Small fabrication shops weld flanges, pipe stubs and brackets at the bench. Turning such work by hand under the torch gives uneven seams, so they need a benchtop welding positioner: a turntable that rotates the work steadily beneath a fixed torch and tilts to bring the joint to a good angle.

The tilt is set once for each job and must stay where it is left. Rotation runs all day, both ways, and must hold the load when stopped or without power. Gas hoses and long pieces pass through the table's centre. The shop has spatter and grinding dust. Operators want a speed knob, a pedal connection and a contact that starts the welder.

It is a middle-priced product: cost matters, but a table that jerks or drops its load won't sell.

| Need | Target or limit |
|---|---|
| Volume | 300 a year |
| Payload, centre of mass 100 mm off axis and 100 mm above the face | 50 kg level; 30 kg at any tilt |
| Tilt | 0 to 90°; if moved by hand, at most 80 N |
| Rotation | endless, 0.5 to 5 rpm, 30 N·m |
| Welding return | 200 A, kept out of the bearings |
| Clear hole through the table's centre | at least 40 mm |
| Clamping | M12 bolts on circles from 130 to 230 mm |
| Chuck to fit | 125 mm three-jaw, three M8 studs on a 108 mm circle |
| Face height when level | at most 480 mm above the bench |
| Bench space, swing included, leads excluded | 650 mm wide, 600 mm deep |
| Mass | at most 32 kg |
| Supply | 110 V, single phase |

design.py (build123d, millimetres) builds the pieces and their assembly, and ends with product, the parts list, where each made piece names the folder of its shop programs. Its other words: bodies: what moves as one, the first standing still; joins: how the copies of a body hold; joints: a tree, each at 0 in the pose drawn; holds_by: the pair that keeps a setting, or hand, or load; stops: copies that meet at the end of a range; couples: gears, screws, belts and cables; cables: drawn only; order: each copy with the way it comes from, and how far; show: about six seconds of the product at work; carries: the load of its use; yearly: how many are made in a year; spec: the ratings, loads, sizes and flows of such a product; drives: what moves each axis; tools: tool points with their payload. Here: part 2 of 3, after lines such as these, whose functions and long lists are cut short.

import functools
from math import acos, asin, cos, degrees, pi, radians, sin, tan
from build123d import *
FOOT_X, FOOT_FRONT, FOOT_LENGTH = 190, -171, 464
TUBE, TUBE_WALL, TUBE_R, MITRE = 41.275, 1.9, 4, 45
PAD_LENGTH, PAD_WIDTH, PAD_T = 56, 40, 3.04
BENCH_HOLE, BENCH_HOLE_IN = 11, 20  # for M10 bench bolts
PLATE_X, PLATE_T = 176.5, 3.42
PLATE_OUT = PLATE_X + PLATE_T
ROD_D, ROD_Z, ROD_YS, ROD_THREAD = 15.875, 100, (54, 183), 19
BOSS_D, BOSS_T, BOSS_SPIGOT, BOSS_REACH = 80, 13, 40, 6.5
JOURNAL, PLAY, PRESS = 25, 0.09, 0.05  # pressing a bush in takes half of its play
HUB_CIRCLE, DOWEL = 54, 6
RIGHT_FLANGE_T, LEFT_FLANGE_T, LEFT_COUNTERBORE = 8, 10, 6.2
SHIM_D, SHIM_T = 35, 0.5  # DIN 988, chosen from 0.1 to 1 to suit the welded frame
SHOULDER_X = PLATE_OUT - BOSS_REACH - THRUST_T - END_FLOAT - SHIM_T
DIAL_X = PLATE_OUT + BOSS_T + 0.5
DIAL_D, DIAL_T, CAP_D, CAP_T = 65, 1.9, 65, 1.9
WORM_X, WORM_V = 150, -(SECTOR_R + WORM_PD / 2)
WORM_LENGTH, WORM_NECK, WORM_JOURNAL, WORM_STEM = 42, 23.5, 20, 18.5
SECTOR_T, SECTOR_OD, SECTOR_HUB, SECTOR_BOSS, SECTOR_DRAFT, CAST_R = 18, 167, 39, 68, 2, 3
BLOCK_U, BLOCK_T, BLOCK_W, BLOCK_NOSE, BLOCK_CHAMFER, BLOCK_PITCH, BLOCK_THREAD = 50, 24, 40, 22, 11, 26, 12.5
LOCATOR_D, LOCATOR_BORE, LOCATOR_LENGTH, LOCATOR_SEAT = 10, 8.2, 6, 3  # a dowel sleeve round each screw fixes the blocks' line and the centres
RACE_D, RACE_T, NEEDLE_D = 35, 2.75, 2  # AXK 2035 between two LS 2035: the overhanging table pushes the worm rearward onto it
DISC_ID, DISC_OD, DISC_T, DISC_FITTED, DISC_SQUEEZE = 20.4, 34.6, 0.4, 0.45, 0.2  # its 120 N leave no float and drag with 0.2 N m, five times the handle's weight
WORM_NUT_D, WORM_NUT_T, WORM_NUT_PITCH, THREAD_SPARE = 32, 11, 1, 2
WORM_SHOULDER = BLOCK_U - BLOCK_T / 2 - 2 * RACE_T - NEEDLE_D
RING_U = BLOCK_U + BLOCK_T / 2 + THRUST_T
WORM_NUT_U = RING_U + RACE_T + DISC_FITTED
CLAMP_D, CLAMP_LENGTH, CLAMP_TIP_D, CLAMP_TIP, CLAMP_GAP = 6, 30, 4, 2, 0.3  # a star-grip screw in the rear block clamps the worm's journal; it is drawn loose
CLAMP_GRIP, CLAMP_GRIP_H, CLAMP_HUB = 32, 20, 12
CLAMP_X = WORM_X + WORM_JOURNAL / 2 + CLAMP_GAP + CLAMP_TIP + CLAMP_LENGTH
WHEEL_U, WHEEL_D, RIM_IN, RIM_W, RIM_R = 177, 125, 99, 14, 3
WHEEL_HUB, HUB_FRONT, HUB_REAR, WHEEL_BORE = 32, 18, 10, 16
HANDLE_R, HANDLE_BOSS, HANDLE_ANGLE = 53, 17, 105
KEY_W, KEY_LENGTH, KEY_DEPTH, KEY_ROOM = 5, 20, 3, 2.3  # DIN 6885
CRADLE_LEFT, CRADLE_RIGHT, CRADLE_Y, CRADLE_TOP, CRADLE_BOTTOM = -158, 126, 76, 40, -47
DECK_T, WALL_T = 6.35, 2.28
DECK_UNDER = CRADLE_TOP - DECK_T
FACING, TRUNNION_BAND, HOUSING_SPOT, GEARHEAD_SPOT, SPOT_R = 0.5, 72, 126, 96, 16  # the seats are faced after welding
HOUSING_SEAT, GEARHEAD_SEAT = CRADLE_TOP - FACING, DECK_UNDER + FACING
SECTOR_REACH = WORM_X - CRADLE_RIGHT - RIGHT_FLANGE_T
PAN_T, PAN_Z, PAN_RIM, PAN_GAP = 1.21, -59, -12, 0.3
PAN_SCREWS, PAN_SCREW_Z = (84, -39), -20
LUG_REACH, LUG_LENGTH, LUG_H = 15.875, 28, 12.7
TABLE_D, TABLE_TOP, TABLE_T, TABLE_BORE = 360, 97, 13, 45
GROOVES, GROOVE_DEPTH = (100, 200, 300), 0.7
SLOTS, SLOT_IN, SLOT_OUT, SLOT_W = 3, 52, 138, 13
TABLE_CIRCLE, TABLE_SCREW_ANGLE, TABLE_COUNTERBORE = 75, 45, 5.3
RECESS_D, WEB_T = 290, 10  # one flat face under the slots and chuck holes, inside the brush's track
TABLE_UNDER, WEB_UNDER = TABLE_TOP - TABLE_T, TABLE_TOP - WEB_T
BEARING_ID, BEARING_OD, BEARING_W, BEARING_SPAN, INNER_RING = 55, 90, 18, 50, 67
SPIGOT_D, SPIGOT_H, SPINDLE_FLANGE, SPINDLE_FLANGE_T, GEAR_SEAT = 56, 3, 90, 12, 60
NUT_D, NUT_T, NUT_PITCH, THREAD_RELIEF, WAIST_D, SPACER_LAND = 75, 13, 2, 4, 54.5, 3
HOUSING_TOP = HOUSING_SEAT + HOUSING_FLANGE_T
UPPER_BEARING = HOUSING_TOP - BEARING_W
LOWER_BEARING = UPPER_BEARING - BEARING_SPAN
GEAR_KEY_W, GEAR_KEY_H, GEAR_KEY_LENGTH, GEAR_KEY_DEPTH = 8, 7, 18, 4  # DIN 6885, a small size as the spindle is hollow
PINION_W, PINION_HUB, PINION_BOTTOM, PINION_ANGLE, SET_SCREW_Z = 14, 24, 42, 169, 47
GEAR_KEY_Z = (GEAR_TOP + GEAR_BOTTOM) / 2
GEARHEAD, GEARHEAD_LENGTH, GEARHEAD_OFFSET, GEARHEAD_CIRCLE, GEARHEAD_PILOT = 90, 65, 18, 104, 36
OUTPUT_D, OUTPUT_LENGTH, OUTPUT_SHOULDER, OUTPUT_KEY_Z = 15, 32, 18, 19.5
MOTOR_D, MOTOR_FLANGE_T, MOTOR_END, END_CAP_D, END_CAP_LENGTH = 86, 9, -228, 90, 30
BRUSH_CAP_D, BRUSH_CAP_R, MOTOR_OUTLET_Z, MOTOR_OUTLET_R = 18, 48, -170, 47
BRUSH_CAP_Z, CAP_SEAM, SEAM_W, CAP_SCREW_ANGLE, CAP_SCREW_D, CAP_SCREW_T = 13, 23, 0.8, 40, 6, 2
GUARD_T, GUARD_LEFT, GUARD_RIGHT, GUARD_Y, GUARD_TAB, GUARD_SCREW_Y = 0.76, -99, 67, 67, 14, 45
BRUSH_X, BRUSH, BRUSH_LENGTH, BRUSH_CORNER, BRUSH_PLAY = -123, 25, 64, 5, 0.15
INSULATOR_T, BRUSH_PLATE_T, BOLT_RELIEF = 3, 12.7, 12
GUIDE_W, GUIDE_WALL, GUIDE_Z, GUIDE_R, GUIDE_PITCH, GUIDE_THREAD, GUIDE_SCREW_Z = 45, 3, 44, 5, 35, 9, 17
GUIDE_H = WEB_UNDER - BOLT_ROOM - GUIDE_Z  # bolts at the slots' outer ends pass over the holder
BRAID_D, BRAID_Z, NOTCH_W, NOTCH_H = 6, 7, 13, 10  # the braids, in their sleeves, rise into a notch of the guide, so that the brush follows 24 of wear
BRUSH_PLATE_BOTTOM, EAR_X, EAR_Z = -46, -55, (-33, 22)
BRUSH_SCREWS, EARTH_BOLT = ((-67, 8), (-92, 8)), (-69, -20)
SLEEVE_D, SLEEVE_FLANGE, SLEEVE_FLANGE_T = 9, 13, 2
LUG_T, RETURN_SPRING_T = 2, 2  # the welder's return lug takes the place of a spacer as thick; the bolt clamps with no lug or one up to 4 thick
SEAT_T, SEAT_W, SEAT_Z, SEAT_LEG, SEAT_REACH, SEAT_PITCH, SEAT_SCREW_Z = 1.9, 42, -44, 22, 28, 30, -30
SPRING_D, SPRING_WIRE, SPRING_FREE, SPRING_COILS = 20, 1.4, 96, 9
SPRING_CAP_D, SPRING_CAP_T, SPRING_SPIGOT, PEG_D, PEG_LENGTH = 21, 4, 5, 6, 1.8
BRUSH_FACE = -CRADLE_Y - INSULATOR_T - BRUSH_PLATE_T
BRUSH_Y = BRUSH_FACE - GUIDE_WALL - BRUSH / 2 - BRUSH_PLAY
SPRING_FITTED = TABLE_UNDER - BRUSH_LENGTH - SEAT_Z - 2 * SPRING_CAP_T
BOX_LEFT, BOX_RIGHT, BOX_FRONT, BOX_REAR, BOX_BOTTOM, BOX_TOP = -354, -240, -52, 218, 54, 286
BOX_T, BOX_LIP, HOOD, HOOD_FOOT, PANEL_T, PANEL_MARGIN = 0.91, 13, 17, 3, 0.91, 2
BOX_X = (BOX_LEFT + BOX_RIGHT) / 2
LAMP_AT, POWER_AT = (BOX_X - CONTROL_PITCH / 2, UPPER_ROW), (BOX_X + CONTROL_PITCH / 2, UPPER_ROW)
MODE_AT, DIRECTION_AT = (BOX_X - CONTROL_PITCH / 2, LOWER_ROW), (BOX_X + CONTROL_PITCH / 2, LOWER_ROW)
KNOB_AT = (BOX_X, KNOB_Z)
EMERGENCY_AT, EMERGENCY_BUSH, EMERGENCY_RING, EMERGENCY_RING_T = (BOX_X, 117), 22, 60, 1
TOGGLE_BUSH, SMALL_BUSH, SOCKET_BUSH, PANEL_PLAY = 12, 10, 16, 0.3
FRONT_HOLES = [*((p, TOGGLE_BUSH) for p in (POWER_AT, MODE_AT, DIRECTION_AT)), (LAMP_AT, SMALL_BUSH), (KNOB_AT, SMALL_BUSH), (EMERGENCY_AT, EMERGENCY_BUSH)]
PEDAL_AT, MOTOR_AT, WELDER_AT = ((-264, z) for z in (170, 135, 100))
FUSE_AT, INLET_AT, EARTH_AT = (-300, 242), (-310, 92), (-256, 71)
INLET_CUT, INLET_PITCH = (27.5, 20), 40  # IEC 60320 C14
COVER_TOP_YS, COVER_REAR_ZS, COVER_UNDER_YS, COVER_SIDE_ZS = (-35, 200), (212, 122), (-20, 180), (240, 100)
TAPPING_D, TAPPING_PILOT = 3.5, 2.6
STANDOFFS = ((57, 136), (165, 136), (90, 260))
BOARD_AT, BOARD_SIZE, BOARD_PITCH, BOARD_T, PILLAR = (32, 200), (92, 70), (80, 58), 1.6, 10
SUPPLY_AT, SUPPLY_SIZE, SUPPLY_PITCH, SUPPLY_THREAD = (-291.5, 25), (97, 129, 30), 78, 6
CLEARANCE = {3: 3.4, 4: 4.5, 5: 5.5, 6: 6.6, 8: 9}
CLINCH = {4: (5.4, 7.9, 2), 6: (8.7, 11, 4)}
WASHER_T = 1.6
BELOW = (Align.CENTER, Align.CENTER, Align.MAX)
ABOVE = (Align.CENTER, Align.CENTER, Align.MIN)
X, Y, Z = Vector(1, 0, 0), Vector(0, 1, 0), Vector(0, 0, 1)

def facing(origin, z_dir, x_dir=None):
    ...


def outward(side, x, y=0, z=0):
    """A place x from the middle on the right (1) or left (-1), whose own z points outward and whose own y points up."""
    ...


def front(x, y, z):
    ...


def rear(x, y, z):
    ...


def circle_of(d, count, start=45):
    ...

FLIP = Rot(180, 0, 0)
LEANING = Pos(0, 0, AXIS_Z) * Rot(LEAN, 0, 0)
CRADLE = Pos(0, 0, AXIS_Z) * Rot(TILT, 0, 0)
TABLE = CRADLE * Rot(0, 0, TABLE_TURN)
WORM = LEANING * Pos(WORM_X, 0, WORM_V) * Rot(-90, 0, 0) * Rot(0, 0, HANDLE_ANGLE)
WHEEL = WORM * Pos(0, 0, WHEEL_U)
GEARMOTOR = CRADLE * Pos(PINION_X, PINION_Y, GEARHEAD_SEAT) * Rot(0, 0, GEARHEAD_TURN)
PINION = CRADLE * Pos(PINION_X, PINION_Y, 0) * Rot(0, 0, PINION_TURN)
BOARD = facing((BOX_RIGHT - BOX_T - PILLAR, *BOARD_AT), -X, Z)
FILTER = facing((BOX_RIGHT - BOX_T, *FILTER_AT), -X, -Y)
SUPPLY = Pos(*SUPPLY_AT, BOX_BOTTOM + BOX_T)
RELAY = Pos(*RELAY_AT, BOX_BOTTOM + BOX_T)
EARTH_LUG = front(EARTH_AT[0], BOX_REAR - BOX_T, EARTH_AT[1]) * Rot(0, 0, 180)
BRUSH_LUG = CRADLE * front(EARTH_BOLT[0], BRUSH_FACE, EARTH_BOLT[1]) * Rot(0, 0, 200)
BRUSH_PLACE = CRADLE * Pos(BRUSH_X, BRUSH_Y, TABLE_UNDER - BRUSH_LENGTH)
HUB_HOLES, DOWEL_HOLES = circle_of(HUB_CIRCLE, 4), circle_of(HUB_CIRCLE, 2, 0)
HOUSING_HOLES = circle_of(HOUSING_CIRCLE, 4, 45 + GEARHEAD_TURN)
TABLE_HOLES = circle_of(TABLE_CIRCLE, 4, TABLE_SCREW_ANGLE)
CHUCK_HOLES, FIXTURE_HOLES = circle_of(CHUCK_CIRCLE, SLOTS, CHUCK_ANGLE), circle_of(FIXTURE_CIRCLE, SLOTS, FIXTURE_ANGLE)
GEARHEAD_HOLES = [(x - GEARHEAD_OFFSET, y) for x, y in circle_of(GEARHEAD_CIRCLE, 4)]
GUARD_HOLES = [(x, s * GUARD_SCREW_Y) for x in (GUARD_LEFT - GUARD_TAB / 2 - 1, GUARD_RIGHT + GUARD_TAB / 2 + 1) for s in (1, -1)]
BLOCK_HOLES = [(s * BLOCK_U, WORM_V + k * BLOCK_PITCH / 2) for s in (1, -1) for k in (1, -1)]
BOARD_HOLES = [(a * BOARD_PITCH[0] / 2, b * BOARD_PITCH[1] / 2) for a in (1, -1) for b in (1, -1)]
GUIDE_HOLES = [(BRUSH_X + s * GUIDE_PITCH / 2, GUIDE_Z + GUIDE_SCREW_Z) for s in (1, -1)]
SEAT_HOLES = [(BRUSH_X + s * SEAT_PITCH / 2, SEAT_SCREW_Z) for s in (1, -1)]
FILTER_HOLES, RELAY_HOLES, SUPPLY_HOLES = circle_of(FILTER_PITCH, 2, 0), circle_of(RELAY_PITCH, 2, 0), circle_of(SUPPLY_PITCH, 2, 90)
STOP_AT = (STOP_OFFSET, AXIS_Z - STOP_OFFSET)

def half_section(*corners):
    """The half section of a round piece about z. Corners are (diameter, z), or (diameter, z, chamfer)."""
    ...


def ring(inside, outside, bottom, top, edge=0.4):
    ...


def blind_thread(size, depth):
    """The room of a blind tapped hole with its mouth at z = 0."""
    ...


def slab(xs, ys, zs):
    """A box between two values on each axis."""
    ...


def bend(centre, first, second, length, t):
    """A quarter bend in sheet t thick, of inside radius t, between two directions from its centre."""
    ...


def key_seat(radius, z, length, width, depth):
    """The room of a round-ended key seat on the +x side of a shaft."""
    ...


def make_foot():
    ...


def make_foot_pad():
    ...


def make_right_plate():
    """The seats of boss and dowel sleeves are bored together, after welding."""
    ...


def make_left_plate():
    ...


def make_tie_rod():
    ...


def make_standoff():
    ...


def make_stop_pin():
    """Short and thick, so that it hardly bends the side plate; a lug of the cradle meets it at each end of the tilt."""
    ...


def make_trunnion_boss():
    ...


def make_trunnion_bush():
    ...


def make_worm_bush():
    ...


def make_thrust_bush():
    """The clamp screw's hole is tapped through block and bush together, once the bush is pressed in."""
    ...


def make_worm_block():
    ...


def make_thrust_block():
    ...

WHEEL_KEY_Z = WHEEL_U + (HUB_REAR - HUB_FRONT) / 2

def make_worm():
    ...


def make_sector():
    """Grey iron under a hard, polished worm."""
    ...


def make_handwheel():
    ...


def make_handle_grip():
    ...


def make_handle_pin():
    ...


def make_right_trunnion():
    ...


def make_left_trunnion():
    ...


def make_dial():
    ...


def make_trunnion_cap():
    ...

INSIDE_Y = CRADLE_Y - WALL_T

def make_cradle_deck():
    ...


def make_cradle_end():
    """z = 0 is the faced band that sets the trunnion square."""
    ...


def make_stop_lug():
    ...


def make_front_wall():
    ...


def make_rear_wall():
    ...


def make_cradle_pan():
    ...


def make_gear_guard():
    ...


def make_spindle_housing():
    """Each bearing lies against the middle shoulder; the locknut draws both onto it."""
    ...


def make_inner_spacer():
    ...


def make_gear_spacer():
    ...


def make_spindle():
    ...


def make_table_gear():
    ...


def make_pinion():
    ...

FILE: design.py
def table_blank():
    socket = WEB_UNDER + SPIGOT_H + 0.5
    with BuildPart() as blank:
        revolve(half_section((SPIGOT_D, WEB_UNDER, 0.6), (RECESS_D, WEB_UNDER), (RECESS_D, TABLE_UNDER, 0.8), (TABLE_D, TABLE_UNDER, 0.8), (TABLE_D, TABLE_TOP, 0.8),
                             (TABLE_BORE, TABLE_TOP, 0.8), (TABLE_BORE, socket), (SPIGOT_D, socket)), Axis.Z)
    return blank.part


def make_table():
    with BuildPart() as table:
        add(table_blank())
        for d in GROOVES:
            revolve(half_section((d - 2 * GROOVE_DEPTH, TABLE_TOP), (d, TABLE_TOP - GROOVE_DEPTH), (d + 2 * GROOVE_DEPTH, TABLE_TOP)), Axis.Z, mode=Mode.SUBTRACT)
        with BuildSketch(Plane.XY.offset(WEB_UNDER)):
            with PolarLocations((SLOT_IN + SLOT_OUT) / 2, SLOTS):
                SlotOverall(SLOT_OUT - SLOT_IN, SLOT_W)
        extrude(amount=WEB_T, mode=Mode.SUBTRACT)
        with Locations(*[(*p, TABLE_TOP) for p in TABLE_HOLES]):
            CounterBoreHole(CLEARANCE[8] / 2, 14 / 2, TABLE_COUNTERBORE)
        with Locations(*CHUCK_HOLES):
            Hole(CLEARANCE[8] / 2)
        with Locations(*FIXTURE_HOLES):
            Hole(8 / 2)
    return table.part


# ---------------------------------------------------------------- brush gear; flat pieces lie with x across the cradle and y up it

def make_brush_insulator():
    with BuildPart() as insulator:
        with BuildSketch():
            with Locations((BRUSH_X - GUIDE_W / 2 - 4, BRUSH_PLATE_BOTTOM)):
                RectangleRounded(EAR_X - BRUSH_X + GUIDE_W / 2 + 8, CRADLE_TOP - BRUSH_PLATE_BOTTOM, 2, align=(Align.MIN, Align.MIN))
        extrude(amount=INSULATOR_T)
        with Locations(*BRUSH_SCREWS):
            Hole(SLEEVE_D / 2 + 0.1)
        with Locations(EARTH_BOLT):
            Hole(BOLT_RELIEF / 2)
    return insulator.part


def make_brush_plate():
    left, right, top = BRUSH_X - GUIDE_W / 2, BRUSH_X + GUIDE_W / 2, GUIDE_Z + GUIDE_H
    with BuildPart() as plate:
        with BuildSketch() as outline:
            Polygon((left, BRUSH_PLATE_BOTTOM), (right, BRUSH_PLATE_BOTTOM), (right, EAR_Z[0]), (EAR_X, EAR_Z[0]), (EAR_X, EAR_Z[1]), (right, EAR_Z[1]), (right, top), (left, top), align=None)
            fillet(outline.vertices(), 3)
        extrude(amount=BRUSH_PLATE_T)
        with Locations(*BRUSH_SCREWS):
            Hole(SLEEVE_D / 2 + 0.1)
        with Locations(EARTH_BOLT):
            Hole(8 / 2)
        with Locations(*SEAT_HOLES):
            Hole(4 / 2)
        with Locations(*[Pos(p) * FLIP for p in GUIDE_HOLES]):
            CounterSinkHole(CLEARANCE[4] / 2, 9 / 2, counter_sink_angle=90)
    return plate.part


GUIDE_BORE = BRUSH + 2 * BRUSH_PLAY
GUIDE_DEPTH = GUIDE_BORE + 2 * GUIDE_WALL


def make_brush_guide():
    with BuildPart() as guide:
        with BuildSketch() as outline:
            Rectangle(GUIDE_W, GUIDE_DEPTH)
            chamfer(outline.vertices().group_by(Axis.Y)[0], 6)
            RectangleRounded(GUIDE_BORE, GUIDE_BORE, GUIDE_R, mode=Mode.SUBTRACT)
        extrude(amount=GUIDE_H)
        add(slab((0, GUIDE_W / 2), (-NOTCH_W / 2, NOTCH_W / 2), (0, NOTCH_H)), mode=Mode.SUBTRACT)
        with Locations(*[rear(s * GUIDE_PITCH / 2, GUIDE_DEPTH / 2, GUIDE_SCREW_Z) for s in (1, -1)]):
            add(blind_thread(4, GUIDE_THREAD), mode=Mode.SUBTRACT)
    return guide.part


def make_spring_seat():
    t, xs = SEAT_T, (BRUSH_X - SEAT_W / 2, BRUSH_X + SEAT_W / 2)
    with BuildPart() as seat:
        add(slab(xs, (SEAT_Z + t, SEAT_Z + SEAT_LEG), (0, t)))
        add(bend((BRUSH_X, SEAT_Z + t, 2 * t), -Z, -Y, SEAT_W, t))
        with BuildSketch(Plane.XZ.offset(-SEAT_Z)) as shelf:
            with Locations((BRUSH_X, 2 * t)):
                Rectangle(SEAT_W, SEAT_REACH - 2 * t, align=(Align.CENTER, Align.MIN))
            chamfer(shelf.vertices().group_by(Axis.Y)[-1], 10)
            with Locations((BRUSH_X, BRUSH_FACE - BRUSH_Y)):
                Circle(PEG_D / 2 + 0.1, mode=Mode.SUBTRACT)
        extrude(amount=t)
        with Locations(*SEAT_HOLES):
            Hole(CLEARANCE[4] / 2)
    return seat.part


def make_spring_cap():
    """It keeps the welding current out of the spring."""
    spigot = SPRING_D - 2 * SPRING_WIRE - 0.6
    with BuildPart() as cap:
        revolve(half_section((0, -PEG_LENGTH), (PEG_D, -PEG_LENGTH, 0.4), (PEG_D, 0), (SPRING_CAP_D, 0), (SPRING_CAP_D, SPRING_CAP_T, 0.4), (spigot, SPRING_CAP_T),
                             (spigot, SPRING_CAP_T + SPRING_SPIGOT, 1), (0, SPRING_CAP_T + SPRING_SPIGOT)), Axis.Z)
    return cap.part


def make_brush_spring():
    with BuildPart() as spring:
        Cylinder(SPRING_D / 2, SPRING_FITTED, align=ABOVE)
        Hole(SPRING_D / 2 - SPRING_WIRE)
    return spring.part


def make_insulating_sleeve():
    length = BRUSH_PLATE_T + INSULATOR_T - 0.5
    with BuildPart() as sleeve:
        revolve(half_section((6.2, -length), (SLEEVE_D, -length, 0.4), (SLEEVE_D, 0), (SLEEVE_FLANGE, 0), (SLEEVE_FLANGE, SLEEVE_FLANGE_T), (6.2, SLEEVE_FLANGE_T)), Axis.Z)
    return sleeve.part


# ---------------------------------------------------------------- control box

LIP_SCREW_IN = BOX_LIP / 2 + 1
COVER_SCREWS = [
    *(Pos(BOX_RIGHT - LIP_SCREW_IN, y, BOX_TOP + BOX_T) for y in COVER_TOP_YS),
    *(rear(BOX_LEFT + LIP_SCREW_IN, BOX_REAR, z) for z in COVER_REAR_ZS),
    *(Pos(BOX_LEFT + LIP_SCREW_IN, y, BOX_BOTTOM) * FLIP for y in COVER_UNDER_YS),
    *(outward(-1, BOX_T - BOX_LEFT, BOX_FRONT + LIP_SCREW_IN, z) for z in COVER_SIDE_ZS)]
INTO_CASE, INTO_COVER = COVER_SCREWS[:2] + COVER_SCREWS[6:], COVER_SCREWS[2:6]
INLET_SCREWS = [rear(INLET_AT[0] + s * INLET_PITCH / 2, BOX_REAR, INLET_AT[1]) for s in (1, -1)]
BOARD_SCREWS = [BOARD * Pos(p) for p in BOARD_HOLES]
FILTER_SCREWS, RELAY_SCREWS, SUPPLY_SCREWS = ([place * Pos(p) for p in holes] for place, holes in ((FILTER, FILTER_HOLES), (RELAY, RELAY_HOLES), (SUPPLY, SUPPLY_HOLES)))


def pierced(places, d, reach=3):
    """The rooms of holes through the sheet at each place."""
    return [place * Solid.make_cylinder(d / 2, 2 * reach, Plane.XY.offset(-reach)) for place in places]


def make_box_case():
    t = BOX_T
    knee, ys, zs = BOX_RIGHT - 2 * t, (BOX_FRONT + 2 * t, BOX_REAR - 2 * t), (BOX_BOTTOM + 2 * t, BOX_TOP - 2 * t)
    with BuildPart() as case:
        add(slab((BOX_RIGHT - t, BOX_RIGHT), ys, zs))
        for y, s, edge in zip(ys, (-1, 1), (BOX_LEFT + 2 * t, BOX_LEFT)):
            add(bend((knee, y, sum(zs) / 2), X, Y * s, zs[1] - zs[0], t))
            add(slab((edge, knee), (y + s * t, y + s * 2 * t), (BOX_BOTTOM, BOX_TOP - t)))
        add(bend((BOX_LEFT + 2 * t, ys[0], sum(zs) / 2), -X, -Y, zs[1] - zs[0], t))  # a lip screwed to the cover backs the switches
        add(slab((BOX_LEFT, BOX_LEFT + t), (ys[0], BOX_FRONT + BOX_LIP), zs))
        for z, s, edge in zip(zs, (-1, 1), (BOX_LEFT, BOX_RIGHT - BOX_LIP)):
            add(bend((knee, sum(ys) / 2, z), X, Z * s, ys[1] - ys[0], t))
            add(slab((edge, knee), ys, (z + s * t, z + s * 2 * t)))
        add([
            *(hole for (x, z), d in FRONT_HOLES for hole in pierced([front(x, BOX_FRONT, z)], d + PANEL_PLAY)),
            *pierced([rear(x, BOX_REAR, z) for x, z in (PEDAL_AT, MOTOR_AT, WELDER_AT)], SOCKET_BUSH + PANEL_PLAY),
            *pierced([rear(FUSE_AT[0], BOX_REAR, FUSE_AT[1])], TOGGLE_BUSH + PANEL_PLAY),
            *pierced([outward(1, BOX_RIGHT, *p) for p in STANDOFFS], CLEARANCE[6]),
            *pierced([place * Pos(0, 0, -PILLAR) for place in BOARD_SCREWS] + INLET_SCREWS + RELAY_SCREWS + SUPPLY_SCREWS, CLEARANCE[3]),
            *pierced([*FILTER_SCREWS, EARTH_LUG], CLEARANCE[4]),
            *pierced(INTO_CASE, TAPPING_PILOT), *pierced(INTO_COVER, TAPPING_D + 0.5)], mode=Mode.SUBTRACT)
        with BuildSketch(Plane(rear(INLET_AT[0], BOX_REAR, INLET_AT[1]))):
            RectangleRounded(*INLET_CUT, 2)
        extrude(amount=-t, mode=Mode.SUBTRACT)
    return case.part


def make_box_cover():
    """Top and left side; both reach forward as a hood over the controls."""
    t, nose = BOX_T, BOX_FRONT - HOOD
    knee, eave = BOX_LEFT + t, BOX_TOP - t
    rear_knee, sill = BOX_REAR - 3 * t, BOX_BOTTOM + 3 * t
    lip_zs, lip_ys, notch = (BOX_BOTTOM + 56, BOX_TOP - 30), (BOX_FRONT + BOX_LIP + 4, BOX_REAR - 20), 2
    with BuildPart() as cover:
        with BuildSketch(Plane.YZ.offset(BOX_LEFT - t)):
            Polygon((BOX_FRONT - HOOD_FOOT, BOX_BOTTOM), (BOX_REAR, BOX_BOTTOM), (BOX_REAR, eave), (nose, eave), align=None)
            with Locations((rear_knee, sum(lip_zs) / 2)):
                Rectangle(10, lip_zs[1] - lip_zs[0], align=(Align.MIN, Align.CENTER), mode=Mode.SUBTRACT)
            with Locations((sum(lip_ys) / 2, sill)):
                Rectangle(lip_ys[1] - lip_ys[0], 10, align=(Align.CENTER, Align.MAX), mode=Mode.SUBTRACT)
            with Locations((BOX_REAR, lip_zs[0] - notch / 2), (BOX_REAR, lip_zs[1] + notch / 2)):  # bend reliefs
                Rectangle(2 * (3 * t + 1), notch, mode=Mode.SUBTRACT)
            with Locations((lip_ys[0] - notch / 2, BOX_BOTTOM), (lip_ys[1] + notch / 2, BOX_BOTTOM)):
                Rectangle(notch, 2 * (3 * t + 1), mode=Mode.SUBTRACT)
        extrude(amount=t)
        add(bend((knee, (nose + BOX_REAR) / 2, eave), -X, Z, BOX_REAR - nose, t))
        add(slab((knee, BOX_RIGHT), (nose, BOX_REAR), (BOX_TOP, BOX_TOP + t)))
        add(bend((knee, rear_knee, sum(lip_zs) / 2), -X, Y, lip_zs[1] - lip_zs[0], t))
        add(slab((knee, BOX_LEFT + BOX_LIP), (BOX_REAR - 2 * t, BOX_REAR - t), lip_zs))
        add(bend((knee, sum(lip_ys) / 2, sill), -X, -Z, lip_ys[1] - lip_ys[0], t))
        add(slab((knee, BOX_LEFT + BOX_LIP), lip_ys, (BOX_BOTTOM + t, BOX_BOTTOM + 2 * t)))
        add([*pierced(INTO_CASE, TAPPING_D + 0.5), *pierced(INTO_COVER, TAPPING_PILOT)], mode=Mode.SUBTRACT)
    return cover.part


def make_front_panel():
    with BuildPart() as panel:
        with BuildSketch():
            with Locations((BOX_X, (BOX_BOTTOM + BOX_TOP) / 2)):
                RectangleRounded(BOX_RIGHT - BOX_LEFT - 2 * PANEL_MARGIN, BOX_TOP - BOX_BOTTOM - 2 * PANEL_MARGIN, 1.5)
            for at, d in FRONT_HOLES:
                with Locations(at):
                    Circle((d + PANEL_PLAY) / 2, mode=Mode.SUBTRACT)
        extrude(amount=PANEL_T)
    return panel.part


def make_drive_board():
    with BuildPart() as board:
        with BuildSketch():
            Rectangle(*BOARD_SIZE)
            with Locations(*BOARD_HOLES):
                Circle(3.2 / 2, mode=Mode.SUBTRACT)
        extrude(amount=BOARD_T)
    return board.part


# ---------------------------------------------------------------- standard fasteners

def hexagon(flats, bottom, top):
    with BuildPart() as prism:
        with BuildSketch(Plane.XY.offset(bottom)):
            RegularPolygon(flats / 2, 6, major_radius=False)
        extrude(amount=top - bottom)
    return prism.part


@functools.cache
def cap_screw(d, length):
    head, key = {4: (7, 3), 6: (10, 5), 8: (13, 6)}[d]
    with BuildPart() as screw:
        revolve(half_section((0, -length), (d, -length, 0.6), (d, 0), (head, 0), (head, d, d / 10), (0, d)), Axis.Z)
        add(hexagon(key, 0.45 * d, d), mode=Mode.SUBTRACT)
    return screw.part


def low_head_screw(length):
    with BuildPart() as screw:
        revolve(half_section((0, -length), (8, -length, 0.6), (8, 0), (13, 0), (13, 5, 0.6), (0, 5)), Axis.Z)
        add(hexagon(5, 1.2, 5), mode=Mode.SUBTRACT)
    return screw.part


@functools.cache
def pan_screw(d, length):
    head, height = {3: (5.6, 2.4), 3.5: (7, 2.6), 4: (8, 3.1)}[d]
    with BuildPart() as screw:
        revolve(half_section((0, -length), (d, -length, 0.4), (d, 0), (head, 0), (head, 0.45 * height), (0.6 * head, height), (0, height)), Axis.Z)
        with Locations(Pos(0, 0, height), Pos(0, 0, height) * Rot(0, 0, 90)):
            Box(0.5 * head, 0.12 * head, 0.6 * height, align=BELOW, mode=Mode.SUBTRACT)
    return screw.part


def button_screw(length):
    with BuildPart() as screw:
        revolve(half_section((0, -length), (4, -length, 0.4), (4, 0), (7.6, 0), (7.6, 0.4), (5.8, 1.5), (3.2, 2.2), (0, 2.2)), Axis.Z)
        add(hexagon(2.5, 0.8, 2.2), mode=Mode.SUBTRACT)
    return screw.part


def countersunk_screw(length):
    with BuildPart() as screw:
        revolve(half_section((0, -length), (4, -length, 0.4), (4, -2.48), (8.96, 0), (0, 0)), Axis.Z)
        add(hexagon(2.5, -1.8, 0), mode=Mode.SUBTRACT)
    return screw.part


@functools.cache
def set_screw(length):
    with BuildPart() as screw:
        revolve(half_section((0, -length), (4, -length, 0.5), (4, 0), (0, 0)), Axis.Z)
        add(hexagon(2, -2.3, 0), mode=Mode.SUBTRACT)
    return screw.part


@functools.cache
def washer(inside, outside, t):
    with BuildPart() as disc:
        Cylinder(outside / 2, t, align=ABOVE)
        Hole(inside / 2)
    return disc.part


@functools.cache
def nut(d, flats, t):
    with BuildPart() as body:
        add(hexagon(flats, 0, t))
        Hole(d / 2)
    return body.part


@functools.cache
def clinch_nut(d):
    shank, outside, height = CLINCH[d]
    with BuildPart() as body:
        revolve(half_section((d, -0.9), (shank, -0.9), (shank, 0), (outside, 0), (outside, height), (d, height)), Axis.Z)
    return body.part


def make_disc_spring():
    top = DISC_FITTED
    with BuildPart() as disc:
        revolve(half_section((DISC_ID, top - DISC_T), (DISC_OD, -DISC_SQUEEZE), (DISC_OD, DISC_T - DISC_SQUEEZE), (DISC_ID, top)), Axis.Z)
    return disc.part


def dowel(length):
    with BuildPart() as pin:
        revolve(half_section((0, 0), (DOWEL, 0, 0.6), (DOWEL, length, 0.6), (0, length)), Axis.Z)
    return pin.part


@functools.cache
def parallel_key(width, height, length):
    """It lies along z, with its underside at x = 0."""
    with BuildPart() as key:
        with BuildSketch(Plane.YZ):
            SlotOverall(length, width, rotation=90)
        extrude(amount=height)
    return key.part


# ---------------------------------------------------------------- bought units

def make_bearing_inner():
    with BuildPart() as inner:
        revolve(half_section((BEARING_ID, 0, 1), (INNER_RING, 0), (INNER_RING, BEARING_W), (BEARING_ID, BEARING_W, 1)), Axis.Z)
    return inner.part


def make_bearing_outer():
    """The outer ring with its balls and seals."""
    with BuildPart() as outer:
        revolve(half_section((INNER_RING + 0.1, 0.8), (81, 0.8), (81, 0), (BEARING_OD, 0, 1), (BEARING_OD, BEARING_W, 1), (81, BEARING_W), (81, BEARING_W - 0.8), (INNER_RING + 0.1, BEARING_W - 0.8)), Axis.Z)
    return outer.part


def locknut(d, outside, face, t, slot, slot_depth):
    """Its bearing face is on top."""
    with BuildPart() as body:
        revolve(half_section((d, 0), (outside, 0, 0.5), (outside, t - 3), (face, t), (d, t)), Axis.Z)
        with PolarLocations(outside / 2, 4):
            Box(2 * slot_depth, slot, t, align=ABOVE, mode=Mode.SUBTRACT)
    return body.part


def make_clamp_screw():
    """z = 0 lies under its grip, which stands clear of the block screws' heads."""
    tip = -CLAMP_LENGTH - CLAMP_TIP
    with BuildPart() as screw:
        revolve(half_section((0, tip), (CLAMP_TIP_D, tip), (CLAMP_TIP_D, -CLAMP_LENGTH), (CLAMP_D, -CLAMP_LENGTH), (CLAMP_D, 0), (CLAMP_HUB, 0), (CLAMP_HUB, 8),
                             (CLAMP_GRIP, 8, 1), (CLAMP_GRIP, CLAMP_GRIP_H, 2), (0, CLAMP_GRIP_H)), Axis.Z)
        with BuildSketch(Plane.XY.offset(7)):
            with PolarLocations(19, 6):
                Circle(6)
        extrude(amount=CLAMP_GRIP_H, mode=Mode.SUBTRACT)
    return screw.part


def make_needle_race():
    """The washer that turns with the shaft, and the needles in their cage."""
    with BuildPart() as race:
        revolve(half_section((WORM_JOURNAL, 0), (RACE_D, 0), (RACE_D, RACE_T), (RACE_D - 1, RACE_T), (RACE_D - 1, RACE_T + NEEDLE_D), (WORM_JOURNAL, RACE_T + NEEDLE_D)), Axis.Z)
    return race.part


OUTPUT_INSIDE = 30


def slotted_head(d, t):
    """The head of a screw that belongs to a bought unit."""
    with BuildPart() as head:
        Cylinder(d / 2, t, align=ABOVE)
        fillet(head.edges().sort_by(Axis.Z)[-1], t / 2)
        with Locations((0, 0, t)):
            Box(d, d / 6, t / 2, align=BELOW, mode=Mode.SUBTRACT)
    return head.part


def make_gearhead():
    """z = 0 is its mounting face, and the output shaft stands on the origin."""
    with BuildPart() as case:
        with BuildSketch():
            with Locations((-GEARHEAD_OFFSET, 0)):
                RectangleRounded(GEARHEAD, GEARHEAD, 7)
        extrude(amount=-GEARHEAD_LENGTH)
        revolve(half_section((0, 0), (GEARHEAD_PILOT - 0.04, 0), (GEARHEAD_PILOT - 0.04, 5, 0.8), (0, 5)), Axis.Z)
        with Locations((0, 0, -OUTPUT_INSIDE)):
            Cylinder(OUTPUT_SHOULDER / 2 + 0.03, 2 * OUTPUT_INSIDE, align=ABOVE, mode=Mode.SUBTRACT)
        with Locations(*GEARHEAD_HOLES):
            Hole(CLEARANCE[6] / 2)
    return case.part


def make_output_shaft():
    shoulder, d = PINION_BOTTOM - GEARHEAD_SEAT, OUTPUT_D - 0.02
    with BuildPart() as shaft:
        revolve(half_section((0, 0.1 - OUTPUT_INSIDE), (OUTPUT_SHOULDER, 0.1 - OUTPUT_INSIDE), (OUTPUT_SHOULDER, shoulder), (d, shoulder), (d, OUTPUT_LENGTH, 0.8), (0, OUTPUT_LENGTH)), Axis.Z)
        add(key_seat(OUTPUT_D / 2, OUTPUT_KEY_Z, KEY_LENGTH, KEY_W, KEY_DEPTH), mode=Mode.SUBTRACT)
    return shaft.part


def make_motor():
    """On the gearhead's origin, with its square flange against the gearhead."""
    flange, cap, brushes = -GEARHEAD_LENGTH - MOTOR_FLANGE_T, MOTOR_END + END_CAP_LENGTH, MOTOR_END + BRUSH_CAP_Z
    with BuildPart() as shell:
        revolve(half_section((0, MOTOR_END), (END_CAP_D, MOTOR_END, 3), (END_CAP_D, cap, 0.8), (MOTOR_D, cap), (MOTOR_D, flange), (0, flange)), Axis.Z)
        with BuildSketch(Plane.XY.offset(flange)):
            RectangleRounded(GEARHEAD, GEARHEAD, 7)
        extrude(amount=MOTOR_FLANGE_T)
        revolve(ring(END_CAP_D - 2 * SEAM_W, END_CAP_D + 2, MOTOR_END + CAP_SEAM, MOTOR_END + CAP_SEAM + SEAM_W, 0.2), Axis.Z, mode=Mode.SUBTRACT)  # seam of the end cover
        with Locations(outward(1, 0, 0, brushes)):
            Cylinder(BRUSH_CAP_D / 2, 2 * BRUSH_CAP_R - 1)
        with Locations(*[outward(s, BRUSH_CAP_R - 0.5, 0, brushes) for s in (1, -1)]):
            Box(BRUSH_CAP_D, 1.5, 1.5, align=BELOW, mode=Mode.SUBTRACT)
        with Locations(*[Rot(0, 0, CAP_SCREW_ANGLE) * outward(s, END_CAP_D / 2 - 0.5, 0, brushes) for s in (1, -1)]):
            add(slotted_head(CAP_SCREW_D, CAP_SCREW_T))
        with Locations(rear(0, 0, MOTOR_OUTLET_Z)):  # cable grommet
            Cylinder(7, MOTOR_OUTLET_R, align=ABOVE)
        with Locations(*circle_of(GEARHEAD_CIRCLE, 4)):
            Hole(CLEARANCE[6] / 2)
    with BuildPart() as motor:
        with Locations((-GEARHEAD_OFFSET, 0)):
            add(shell.part)
    return motor.part


def make_brush():
    with BuildPart() as brush:
        with BuildSketch() as outline:
            Rectangle(BRUSH, BRUSH)
            chamfer(outline.vertices(), BRUSH_CORNER)
        extrude(amount=BRUSH_LENGTH)
        Cylinder(PEG_D / 2 + 0.1, PEG_LENGTH + 1, align=ABOVE, mode=Mode.SUBTRACT)
    return brush.part


def ring_lug(hole, outside, t, barrel, reach):
    """A crimp lug whose barrel points along +x."""
    with BuildPart() as lug:
        with BuildSketch():
            Circle(outside / 2)
            Rectangle(reach, barrel, align=(Align.MIN, Align.CENTER))
            Circle(hole / 2, mode=Mode.SUBTRACT)
        extrude(amount=t)
        with BuildSketch(Plane.YZ.offset(outside / 2 + 2)):
            RectangleRounded(barrel, barrel * 0.6, barrel * 0.2, align=(Align.CENTER, Align.MIN))
        extrude(amount=reach - outside / 2 - 2)
    return lug.part


def tabs(spots, bottom, top, width=4.8):
    """Flat terminals that stand along z."""
    return [slab((x - 0.4, x + 0.4), (y - width / 2, y + width / 2), (bottom, top)) for x, y in spots]


TOGGLE_TABS, TOGGLE_BACK = [(x, y) for x in (5, -5) for y in (9, 0, -9)], -27
LAMP_TABS, LAMP_BACK = [(2.5, 0), (-2.5, 0)], -24
EMERGENCY_TABS, EMERGENCY_BACK = [(x, y) for x in (5, -5) for y in (5, -5)], -42  # one break contact on each side
POT_TABS, POT_BACK = [(5, -8), (0, -8), (-5, -8)], -19
POT_SHAFT, POT_INSIDE, POT_SWEEP = 6, 8, 300
PEDAL_PINS, MOTOR_PINS, WELDER_PINS, SOCKET_BACK = circle_of(7, 2, 0), circle_of(7, 4), circle_of(7, 3, 90), -14
FUSE_TABS, FUSE_BACK = [(3, 0), (-3, 0)], -36
INLET_TABS, INLET_BACK = [(-7, -3), (0, 4), (7, -3)], -24  # live, earth, neutral: IEC 60320 C14 has live on the left, seen from outside with earth on top
FILTER_TABS, FILTER_TOP = [(x, y) for x in (12, -12) for y in (9, -9)], 34
STRIP_PITCH, STRIP_DEPTH, STRIP_H, STRIP_WIRE_Z = 9.5, 14, 18, 12
RELAY_TABS, RELAY_TOP = [(x, y) for x in (10.5, 3.5, -3.5, -10.5) for y in (5, -5)], 43
EAR_T, PLUG_END, TAG_T = 1.5, 44, 0.5
CABLE_D, CONDUIT_D, CONDUIT_ROOT, CONDUIT_BORE, CONDUIT_PITCH = 6, 11, 8, 7, 4
CONDUIT_GRIP = 6  # the plug's cable clamp takes the conduit's end with the cable
CONDUIT_POLES = ((MOTOR_AT[0], 315, MOTOR_AT[1]), (-320, 305, 70), (-310, 300, -10), (-205, 306, 12))


def toggle(throw):
    """z = 0 is the back of the panel."""
    with BuildPart() as switch:
        Box(19, 29, 20, align=BELOW)
        add(tabs(TOGGLE_TABS, TOGGLE_BACK, -20))
        revolve(half_section((0, 0), (TOGGLE_BUSH, 0), (TOGGLE_BUSH, 10, 1), (0, 10)), Axis.Z)
        with Locations(Pos(0, 0, 7) * Rot(-throw, 0, 0)):
            Cone(1.9, 2.6, 18, align=ABOVE)
            with Locations((0, 0, 18)):
                Sphere(2.7)
    return switch.part


def make_lamp():
    """z = 0 is the face of the panel."""
    with BuildPart() as lamp:
        revolve(half_section((0, -18), (SMALL_BUSH, -18), (SMALL_BUSH, 0), (14, 0), (14, 2), (12, 2), (11.5, 9, 1.5), (0, 9)), Axis.Z)
        add(tabs(LAMP_TABS, LAMP_BACK, -18, 2.8))
    return lamp.part


def make_emergency_button():
    """z = 0 is the face of its yellow ring."""
    with BuildPart() as button:
        revolve(half_section((0, -35), (EMERGENCY_BUSH, -35), (EMERGENCY_BUSH, 0), (30, 0), (30, 3), (24, 3), (24, 12), (40, 12, 1), (40, 24, 3), (0, 24)), Axis.Z)
        add(tabs(EMERGENCY_TABS, EMERGENCY_BACK, -35, 4))
    return button.part


def make_potentiometer():
    with BuildPart() as pot:
        revolve(half_section((0, -13), (24, -13, 1), (24, 0), (SMALL_BUSH, 0), (SMALL_BUSH, 7), (POT_SHAFT + 0.05, 7), (POT_SHAFT + 0.05, -POT_INSIDE), (0, -POT_INSIDE)), Axis.Z)
        add(tabs(POT_TABS, POT_BACK, -13, 2.5))
    return pot.part


def make_potentiometer_shaft():
    with BuildPart() as shaft:
        revolve(half_section((0, 0.05 - POT_INSIDE), (POT_SHAFT, 0.05 - POT_INSIDE), (POT_SHAFT, 19, 0.5), (0, 19)), Axis.Z)
    return shaft.part


KNOB_BOTTOM, KNOB_TOP, KNOB_SCREW_Z = 2.5, 22, 13


def make_knob():
    with BuildPart() as knob:
        revolve(half_section((17, KNOB_BOTTOM), (29, KNOB_BOTTOM), (29, 4.5), (25, 6), (23, KNOB_TOP, 1), (16, KNOB_TOP), (16, KNOB_TOP - 1), (0, KNOB_TOP - 1), (0, 19), (POT_SHAFT + 0.05, 19), (POT_SHAFT + 0.05, 8), (17, 8)), Axis.Z)
        with BuildSketch(Plane.XY.offset(7)):
            with PolarLocations(15, 8, 22.5):
                Circle(4)
        extrude(amount=KNOB_TOP, mode=Mode.SUBTRACT)
        with Locations(front(0, 0, KNOB_SCREW_Z)):
            Cylinder(4 / 2, 15, align=ABOVE, mode=Mode.SUBTRACT)
        with Locations((0, 8, KNOB_TOP)):  # pointer
            Box(0.8, 4, 1, align=(Align.CENTER, Align.MIN, Align.CENTER), mode=Mode.SUBTRACT)
    return knob.part


def make_knob_cap():
    with BuildPart() as cap:
        Cylinder(8, 1, align=ABOVE)
    return cap.part


def panel_socket(pins):
    with BuildPart() as socket:
        revolve(half_section((0, -8), (SOCKET_BUSH, -8), (SOCKET_BUSH, 0), (19, 0), (19, 2), (SOCKET_BUSH, 2), (SOCKET_BUSH, 9, 0.5), (13, 9), (13, 1), (0, 1)), Axis.Z)
        with Locations(*[(*p, SOCKET_BACK) for p in pins]):
            Cylinder(1.1, 7 - SOCKET_BACK, align=ABOVE)
        add(slab((-1, 1), (-6.6, -5.5), (1, 9)))
    return socket.part


def make_plug():
    with BuildPart() as plug:
        revolve(half_section((SOCKET_BUSH, 3), (19, 3, 0.5), (19, 12, 0.5), (15, 12), (15, 17), (17, 17), (17, 28), (12, 36), (12, PLUG_END), (0, PLUG_END), (0, 9), (SOCKET_BUSH, 9)), Axis.Z)
        for d, start, end, count in ((19, 4, 11, 30), (17, 19, 27, 16)):  # ribs on the coupling nut and the shell
            with Locations((0, 0, start)), PolarLocations(d / 2, count):
                Box(0.8, 0.8, end - start, align=ABOVE, mode=Mode.SUBTRACT)
        with Locations((0, 0, PLUG_END - 4)):  # cable clamp
            Box(20, 5, 6)
        with Locations(*[rear(x, 2.5, PLUG_END - 4) for x in (8, -8)]):
            add(slotted_head(3.6, 1.4))
        with Locations((0, 0, PLUG_END)):
            Cylinder(CONDUIT_ROOT / 2, CONDUIT_GRIP, align=BELOW, mode=Mode.SUBTRACT)
    return plug.part


def conduit_way():
    """From the plug down to behind the left foot."""
    return Edge.make_bezier((MOTOR_SOCKET * up(PLUG_END)).position, *CONDUIT_POLES)


def make_conduit():
    path = conduit_way()
    steps = 2 * round(path.length / CONDUIT_PITCH)
    planes = [Plane(path @ (k / steps), x_dir=(path % (k / steps)).cross(X + Y), z_dir=path % (k / steps)) for k in range(steps + 1)]
    planes.insert(0, planes[0].offset(-CONDUIT_GRIP))
    outside = [Edge.make_circle((CONDUIT_ROOT if k % 2 or k == 0 else CONDUIT_D) / 2, plane) for k, plane in enumerate(planes)]
    rims = outside + [Edge.make_circle(CONDUIT_BORE / 2, plane) for plane in planes[::-1]]
    with BuildPart() as conduit:
        add(Solid(Shell([Face.make_surface_from_curves(a, b) for a, b in zip(rims, rims[1:] + rims[:1])])))
    return conduit.part


def make_fuse_holder():
    with BuildPart() as holder:
        revolve(half_section((0, -30), (TOGGLE_BUSH, -30), (TOGGLE_BUSH, 0), (16, 0), (16, 3), (13, 3), (12, 14, 1), (0, 14)), Axis.Z)
        add(tabs(FUSE_TABS, FUSE_BACK, -30))
    return holder.part


def make_inlet():
    with BuildPart() as inlet:
        with BuildSketch() as flange:
            Polygon((25, 4), (15, 11), (-15, 11), (-25, 4), (-25, -4), (-15, -11), (15, -11), (25, -4), align=None)
            fillet(flange.vertices(), 3)
        extrude(amount=3)
        with BuildSketch():
            RectangleRounded(INLET_CUT[0] - 0.5, INLET_CUT[1] - 0.5, 2)
        extrude(amount=-17)
        with BuildSketch(Plane.XY.offset(3)) as mouth:
            Rectangle(24, 16)
            chamfer(mouth.vertices().group_by(Axis.Y)[-1], 4.5)
        extrude(amount=-17, mode=Mode.SUBTRACT)
        add(tabs(INLET_TABS, INLET_BACK, 0, 4))
        with GridLocations(INLET_PITCH, 0, 2, 1):
            Hole(CLEARANCE[3] / 2)
    return inlet.part


def eared_base(holes, size, width):
    with BuildPart() as base:
        with BuildSketch():
            RectangleRounded(2 * holes[0][0] + 2.5 * size, width, 3)
            with Locations(*holes):
                Circle(CLEARANCE[size] / 2, mode=Mode.SUBTRACT)
        extrude(amount=EAR_T)
    return base.part


def make_filter():
    with BuildPart() as can:
        add(eared_base(FILTER_HOLES, 4, 14))
        with BuildSketch():
            RectangleRounded(40, 44, 3)
        extrude(amount=FILTER_TOP - 7)
        add(tabs(FILTER_TABS, FILTER_TOP - 7, FILTER_TOP))
    return can.part


def make_power_supply():
    width, length, height = SUPPLY_SIZE
    with BuildPart() as supply:
        add(slab((-width / 2, width / 2), (-length / 2, length / 2 - STRIP_DEPTH), (0, height)))
        with Locations(*SUPPLY_HOLES):
            Cylinder(3 / 2, SUPPLY_THREAD, align=ABOVE, mode=Mode.SUBTRACT)
    return supply.part


def make_supply_terminals():
    """Seven screw terminals under a cover: live, neutral, earth, two minus, two plus."""
    with BuildPart() as strip:
        add(slab((-3.6 * STRIP_PITCH, 3.6 * STRIP_PITCH), (SUPPLY_SIZE[1] / 2 - STRIP_DEPTH, SUPPLY_SIZE[1] / 2), (5, STRIP_H)))
    return strip.part


def make_relay():
    with BuildPart() as relay:
        add(eared_base(RELAY_HOLES, 3, 22))
        Box(28, 22, RELAY_TOP - 7, align=ABOVE)
        add(tabs(RELAY_TABS, RELAY_TOP - 7, RELAY_TOP))
    return relay.part


PANEL_FACE = BOX_FRONT - PANEL_T
LAMP = front(LAMP_AT[0], PANEL_FACE, LAMP_AT[1])
EMERGENCY = front(EMERGENCY_AT[0], PANEL_FACE - EMERGENCY_RING_T, EMERGENCY_AT[1])
POWER, MODE, DIRECTION, POT = (front(x, BOX_FRONT + BOX_T, z) for x, z in (POWER_AT, MODE_AT, DIRECTION_AT, KNOB_AT))
PEDAL_SOCKET, MOTOR_SOCKET, WELDER_SOCKET, FUSE, INLET = (rear(x, BOX_REAR, z) for x, z in (PEDAL_AT, MOTOR_AT, WELDER_AT, FUSE_AT, INLET_AT))
PANEL_TAG = POWER * Rot(0, 180, 0)
SOCKETS = (PEDAL_SOCKET, MOTOR_SOCKET, WELDER_SOCKET)
SIDES = (1, -1)


def up(z):
    return Pos(0, 0, z)


if __name__ == "__main__":
    foot, pad, rod, boss, bush = make_foot(), make_foot_pad(), make_tie_rod(), make_trunnion_boss(), make_trunnion_bush()
    cradle_end, stop_lug, standoff, table_screw = make_cradle_end(), make_stop_lug(), make_standoff(), low_head_screw(16)
    inner_ring, outer_ring, spring_cap, sleeve = make_bearing_inner(), make_bearing_outer(), make_spring_cap(), make_insulating_sleeve()
    switch, long_dowel, short_dowel = toggle(10), dowel(40), dowel(16)
    pan_bolt, guide_screw, washer_6, washer_8 = button_screw(6), countersunk_screw(20), washer(6.4, 12, WASHER_T), washer(8.4, 16, WASHER_T)
    bosses = [LEANING * outward(s, PLATE_OUT) for s in SIDES]
    right_end, left_end = CRADLE * outward(1, CRADLE_RIGHT), CRADLE * outward(-1, -CRADLE_LEFT)
    sector_back = right_end * up(RIGHT_FLANGE_T + SECTOR_REACH + SECTOR_T / 2)

    rod_ends = [outward(s, PLATE_OUT, y, ROD_Z) for s in SIDES for y in ROD_YS]
    block_seats = [LEANING * outward(1, PLATE_OUT, u, v) for u, v in BLOCK_HOLES]
    dial_seats = [CRADLE * outward(s, DIAL_X + DIAL_T) for s in SIDES]
    blocks = [LEANING * facing((WORM_X, s * BLOCK_U, WORM_V), Y * s, X) for s in SIDES]
    pan_seats = [CRADLE * facing((x, s * CRADLE_Y, PAN_SCREW_Z), Y * s, X) for s in SIDES for x in PAN_SCREWS]
    brush_plate = CRADLE * front(0, -CRADLE_Y - INSULATOR_T, 0)
    brush_face = brush_plate * up(BRUSH_PLATE_T)
    spring_foot = CRADLE * Pos(BRUSH_X, BRUSH_Y, SEAT_Z)
    panel_nut = up(BOX_T + PANEL_T)
    assembly = Compound(children=[
        *[Pos(s * FOOT_X, FOOT_FRONT + FOOT_LENGTH / 2, PAD_T + TUBE / 2) * foot for s in SIDES],  # Foot
        *[Pos(s * FOOT_X, FOOT_FRONT + FOOT_LENGTH / 2, 0) * Rot(0, 0, a) * Pos(0, BENCH_HOLE_IN - FOOT_LENGTH / 2) * pad for s in SIDES for a in (0, 180)],  # Foot pad
        LEANING * outward(1, PLATE_X) * make_right_plate(),  # Right plate-1
        LEANING * outward(-1, PLATE_X) * make_left_plate(),  # Left plate-1
        *[outward(1, -PLATE_X, y, ROD_Z) * rod for y in ROD_YS],  # Tie rod
        *[place * washer_8 for place in rod_ends],  # Rod washer
        *[place * up(WASHER_T) * cap_screw(8, 20) for place in rod_ends],  # Rod screw
        *[place * boss for place in bosses],  # Trunnion boss
        *[place * up(-BOSS_REACH) * bush for place in bosses],  # Trunnion bush
        *[place * Pos(*p, -PLATE_T) * FLIP * cap_screw(6, 12) for place in bosses for p in HUB_HOLES],  # Boss screw
        outward(1, -PLATE_X, *STOP_AT) * make_stop_pin(),  # Stop pin-1
        outward(-1, PLATE_OUT, *STOP_AT) * cap_screw(8, 12),  # Stop screw-1
        blocks[0] * make_thrust_block(),  # Thrust block-1
        blocks[1] * make_worm_block(),  # Worm block-1
        blocks[0] * up(BLOCK_T / 2) * FLIP * make_thrust_bush(),  # Thrust bush-1
        blocks[1] * up(-BLOCK_T / 2) * make_worm_bush(),  # Worm bush-1
        *[place * up(-PLATE_T - LOCATOR_SEAT) * washer(LOCATOR_BORE, LOCATOR_D, LOCATOR_LENGTH) for place in block_seats],  # Dowel sleeve
        *[place * washer_8 for place in block_seats],  # Block washer
        *[place * up(WASHER_T) * cap_screw(8, 16) for place in block_seats],  # Block screw
        LEANING * outward(1, CLAMP_X, BLOCK_U, WORM_V) * make_clamp_screw(),  # Clamp screw-1
        WORM * make_worm(),  # Worm-1
        WORM * up(WORM_SHOULDER) * make_needle_race(),  # Thrust bearing race-1
        WORM * up(WORM_SHOULDER + RACE_T + NEEDLE_D) * washer(WORM_JOURNAL, RACE_D, RACE_T),  # Thrust bearing seat-1
        WORM * up(RING_U) * washer(WORM_JOURNAL, RACE_D, RACE_T),  # Thrust ring-1
        WORM * up(RING_U + RACE_T) * make_disc_spring(),  # Disc spring-1
        WORM * up(WORM_NUT_U + WORM_NUT_T) * FLIP * locknut(WORM_JOURNAL, WORM_NUT_D, WORM_NUT_D - 5, WORM_NUT_T, 4, 2),  # Worm nut-1
        WORM * Pos(WHEEL_BORE / 2 - KEY_DEPTH, 0, WHEEL_KEY_Z) * parallel_key(KEY_W, KEY_W, KEY_LENGTH),  # Wheel key-1
        WHEEL * make_handwheel(),  # Handwheel-1
        WHEEL * up(HUB_REAR) * washer(6.6, 22, 2),  # Wheel washer-1
        WHEEL * up(HUB_REAR + 2) * cap_screw(6, 12),  # Wheel screw-1
        WHEEL * Pos(HANDLE_R, 0, RIM_W / 2 + 0.2) * make_handle_grip(),  # Handle grip-1
        WHEEL * Pos(HANDLE_R, 0, RIM_W / 2) * make_handle_pin(),  # Handle pin-1
        CRADLE * up(DECK_UNDER) * make_cradle_deck(),  # Cradle deck-1
        *[place * cradle_end for place in (right_end, left_end)],  # Cradle end
        *[CRADLE * Pos(CRADLE_LEFT - FACING - LUG_REACH / 2, s * (CRADLE_Y - LUG_LENGTH / 2), CRADLE_BOTTOM + LUG_H / 2) * stop_lug for s in SIDES],  # Stop lug
        CRADLE * front(0, -INSIDE_Y, 0) * make_front_wall(),  # Front wall-1
        CRADLE * front(0, CRADLE_Y, 0) * make_rear_wall(),  # Rear wall-1
        CRADLE * make_cradle_pan(),  # Cradle pan-1
        *[place * up(-WALL_T - PAN_T) * FLIP * clinch_nut(4) for place in pan_seats],  # Pan nut
        *[place * pan_bolt for place in pan_seats],  # Pan screw
        right_end * make_right_trunnion(),  # Right trunnion-1
        sector_back * up(-SECTOR_T / 2) * Rot(0, 180, 0) * make_sector(),  # Sector-1
        *[sector_back * Pos(p) * cap_screw(6, 40) for p in HUB_HOLES],  # Sector screw
        *[sector_back * Pos(p) * FLIP * long_dowel for p in DOWEL_HOLES],  # Sector dowel
        left_end * make_left_trunnion(),  # Left trunnion-1
        *[left_end * Pos(*p, LEFT_FLANGE_T - LEFT_COUNTERBORE) * cap_screw(6, 10) for p in HUB_HOLES],  # Trunnion screw
        *[left_end * Pos(*p, LEFT_FLANGE_T - 16) * short_dowel for p in DOWEL_HOLES],  # Trunnion dowel
        *[CRADLE * outward(s, SHOULDER_X) * washer(JOURNAL, SHIM_D, SHIM_T) for s in SIDES],  # Trunnion shim
        CRADLE * outward(1, DIAL_X) * make_dial(),  # Dial-1
        CRADLE * outward(-1, DIAL_X) * make_trunnion_cap(),  # Trunnion cap-1
        *[place * washer_8 for place in dial_seats],  # Dial washer
        *[place * up(WASHER_T) * cap_screw(8, 16) for place in dial_seats],  # Dial screw
        CRADLE * make_spindle_housing(),  # Spindle housing-1
        *[CRADLE * up(z) * outer_ring for z in (LOWER_BEARING, UPPER_BEARING)],  # Bearing outer ring
        *[TABLE * up(z) * inner_ring for z in (LOWER_BEARING, UPPER_BEARING)],  # Bearing inner ring
        TABLE * up(LOWER_BEARING + BEARING_W) * make_inner_spacer(),  # Inner spacer-1
        *[CRADLE * Pos(*p, DECK_UNDER) * FLIP * cap_screw(6, 16) for p in HOUSING_HOLES],  # Housing screw
        TABLE * make_spindle(),  # Spindle-1
        TABLE * Pos(GEAR_SEAT / 2 - GEAR_KEY_DEPTH, 0, GEAR_KEY_Z) * parallel_key(GEAR_KEY_W, GEAR_KEY_H, GEAR_KEY_LENGTH),  # Gear key-1
        TABLE * make_table_gear(),  # Table gear-1
        TABLE * up(HOUSING_TOP) * make_gear_spacer(),  # Gear spacer-1
        TABLE * up(LOWER_BEARING - NUT_T) * locknut(BEARING_ID, NUT_D, INNER_RING - 1, NUT_T, 7, 3),  # Locknut-1
        TABLE * make_table(),  # Table-1
        *[TABLE * Pos(*p, TABLE_TOP - TABLE_COUNTERBORE) * table_screw for p in TABLE_HOLES],  # Table screw
        GEARMOTOR * make_gearhead(),  # Gearhead-1
        GEARMOTOR * make_motor(),  # Motor-1
        PINION * up(GEARHEAD_SEAT) * make_output_shaft(),  # Output shaft-1
        *[GEARMOTOR * Pos(*p, -GEARHEAD_LENGTH - MOTOR_FLANGE_T) * FLIP * cap_screw(6, 80) for p in GEARHEAD_HOLES],  # Motor screw
        PINION * Pos(OUTPUT_D / 2 - KEY_DEPTH, 0, GEARHEAD_SEAT + OUTPUT_KEY_Z) * parallel_key(KEY_W, KEY_W, KEY_LENGTH),  # Pinion key-1
        PINION * make_pinion(),  # Pinion-1
        PINION * outward(-1, OUTPUT_D / 2 + 4, 0, SET_SCREW_Z) * set_screw(4),  # Pinion screw-1
        CRADLE * make_gear_guard(),  # Gear guard-1
        *[CRADLE * Pos(*p, CRADLE_TOP + GUARD_T) * cap_screw(4, 6) for p in GUARD_HOLES],  # Guard screw
        *[CRADLE * rear(x, -INSIDE_Y, z) * clinch_nut(6) for x, z in BRUSH_SCREWS],  # Brush nut
        CRADLE * front(0, -CRADLE_Y, 0) * make_brush_insulator(),  # Brush insulator-1
        brush_plate * make_brush_plate(),  # Brush plate-1
        *[brush_face * Pos(p) * sleeve for p in BRUSH_SCREWS],  # Insulating sleeve
        *[brush_face * Pos(*p, SLEEVE_FLANGE_T) * washer_6 for p in BRUSH_SCREWS],  # Brush washer
        *[brush_face * Pos(*p, SLEEVE_FLANGE_T + WASHER_T) * cap_screw(6, 30) for p in BRUSH_SCREWS],  # Brush screw
        CRADLE * Pos(BRUSH_X, BRUSH_Y, GUIDE_Z) * make_brush_guide(),  # Brush guide-1
        *[brush_plate * Pos(p) * FLIP * guide_screw for p in GUIDE_HOLES],  # Guide screw
        brush_face * make_spring_seat(),  # Spring seat-1
        *[brush_face * Pos(*p, SEAT_T) * cap_screw(4, 10) for p in SEAT_HOLES],  # Seat screw
        *[place * spring_cap for place in (spring_foot, BRUSH_PLACE * FLIP)],  # Spring cap
        spring_foot * up(SPRING_CAP_T) * make_brush_spring(),  # Brush spring-1
        BRUSH_PLACE * make_brush(),  # Brush-1
        BRUSH_LUG * ring_lug(8.4, 17, LUG_T, 12, 20),  # Brush lug-1
        BRUSH_LUG * up(LUG_T) * washer(8.4, 17, LUG_T),  # Return spacer-1
        BRUSH_LUG * up(2 * LUG_T) * washer_8,  # Return washer-1
        BRUSH_LUG * up(2 * LUG_T + WASHER_T) * washer(8.4, 18, RETURN_SPRING_T),  # Return lock washer-1
        BRUSH_LUG * up(2 * LUG_T + WASHER_T + RETURN_SPRING_T) * cap_screw(8, 20),  # Return bolt-1
        *[outward(-1, PLATE_OUT, *p) * standoff for p in STANDOFFS],  # Standoff
        *[outward(1, -PLATE_X, *p) * washer_6 for p in STANDOFFS],  # Standoff washer
        *[outward(1, WASHER_T - PLATE_X, *p) * cap_screw(6, 12) for p in STANDOFFS],  # Standoff screw
        *[outward(-1, BOX_T - BOX_RIGHT, *p) * washer_6 for p in STANDOFFS],  # Case washer
        *[outward(-1, BOX_T + WASHER_T - BOX_RIGHT, *p) * cap_screw(6, 12) for p in STANDOFFS],  # Case screw
        make_box_case(),  # Box case-1
        make_box_cover(),  # Box cover-1
        *[place * pan_screw(TAPPING_D, 6.5) for place in COVER_SCREWS],  # Cover screw
        front(0, BOX_FRONT, 0) * make_front_panel(),  # Front panel-1
        PANEL_TAG * ring_lug(TOGGLE_BUSH + 0.2, 17, TAG_T, 5, 20),  # Panel earth tag-1
        POWER * up(-TAG_T) * switch,  # Power switch-1
        MODE * switch,  # Mode switch-1
        DIRECTION * toggle(0),  # Reversing switch-1
        *[place * panel_nut * nut(TOGGLE_BUSH, 15, 2.5) for place in (POWER, MODE, DIRECTION)],  # Switch nut
        LAMP * make_lamp(),  # Pilot lamp-1
        EMERGENCY * up(-EMERGENCY_RING_T) * washer(EMERGENCY_BUSH + PANEL_PLAY, EMERGENCY_RING, EMERGENCY_RING_T),  # Emergency ring-1
        EMERGENCY * make_emergency_button(),  # Emergency button-1
        EMERGENCY * FLIP * up(EMERGENCY_RING_T) * panel_nut * nut(EMERGENCY_BUSH, 27, 4),  # Emergency nut-1
        POT * make_potentiometer(),  # Potentiometer-1
        POT * make_potentiometer_shaft(),  # Potentiometer shaft-1
        *[place * nut(SMALL_BUSH, 13, 2.5) for place in (POT * panel_nut, LAMP * FLIP * panel_nut)],  # Small nut
        POT * make_knob(),  # Knob-1
        POT * up(KNOB_TOP - 1) * make_knob_cap(),  # Knob cap-1
        POT * front(0, -POT_SHAFT / 2 - 6, KNOB_SCREW_Z) * set_screw(6),  # Knob screw-1
        PEDAL_SOCKET * panel_socket(PEDAL_PINS),  # Pedal socket-1
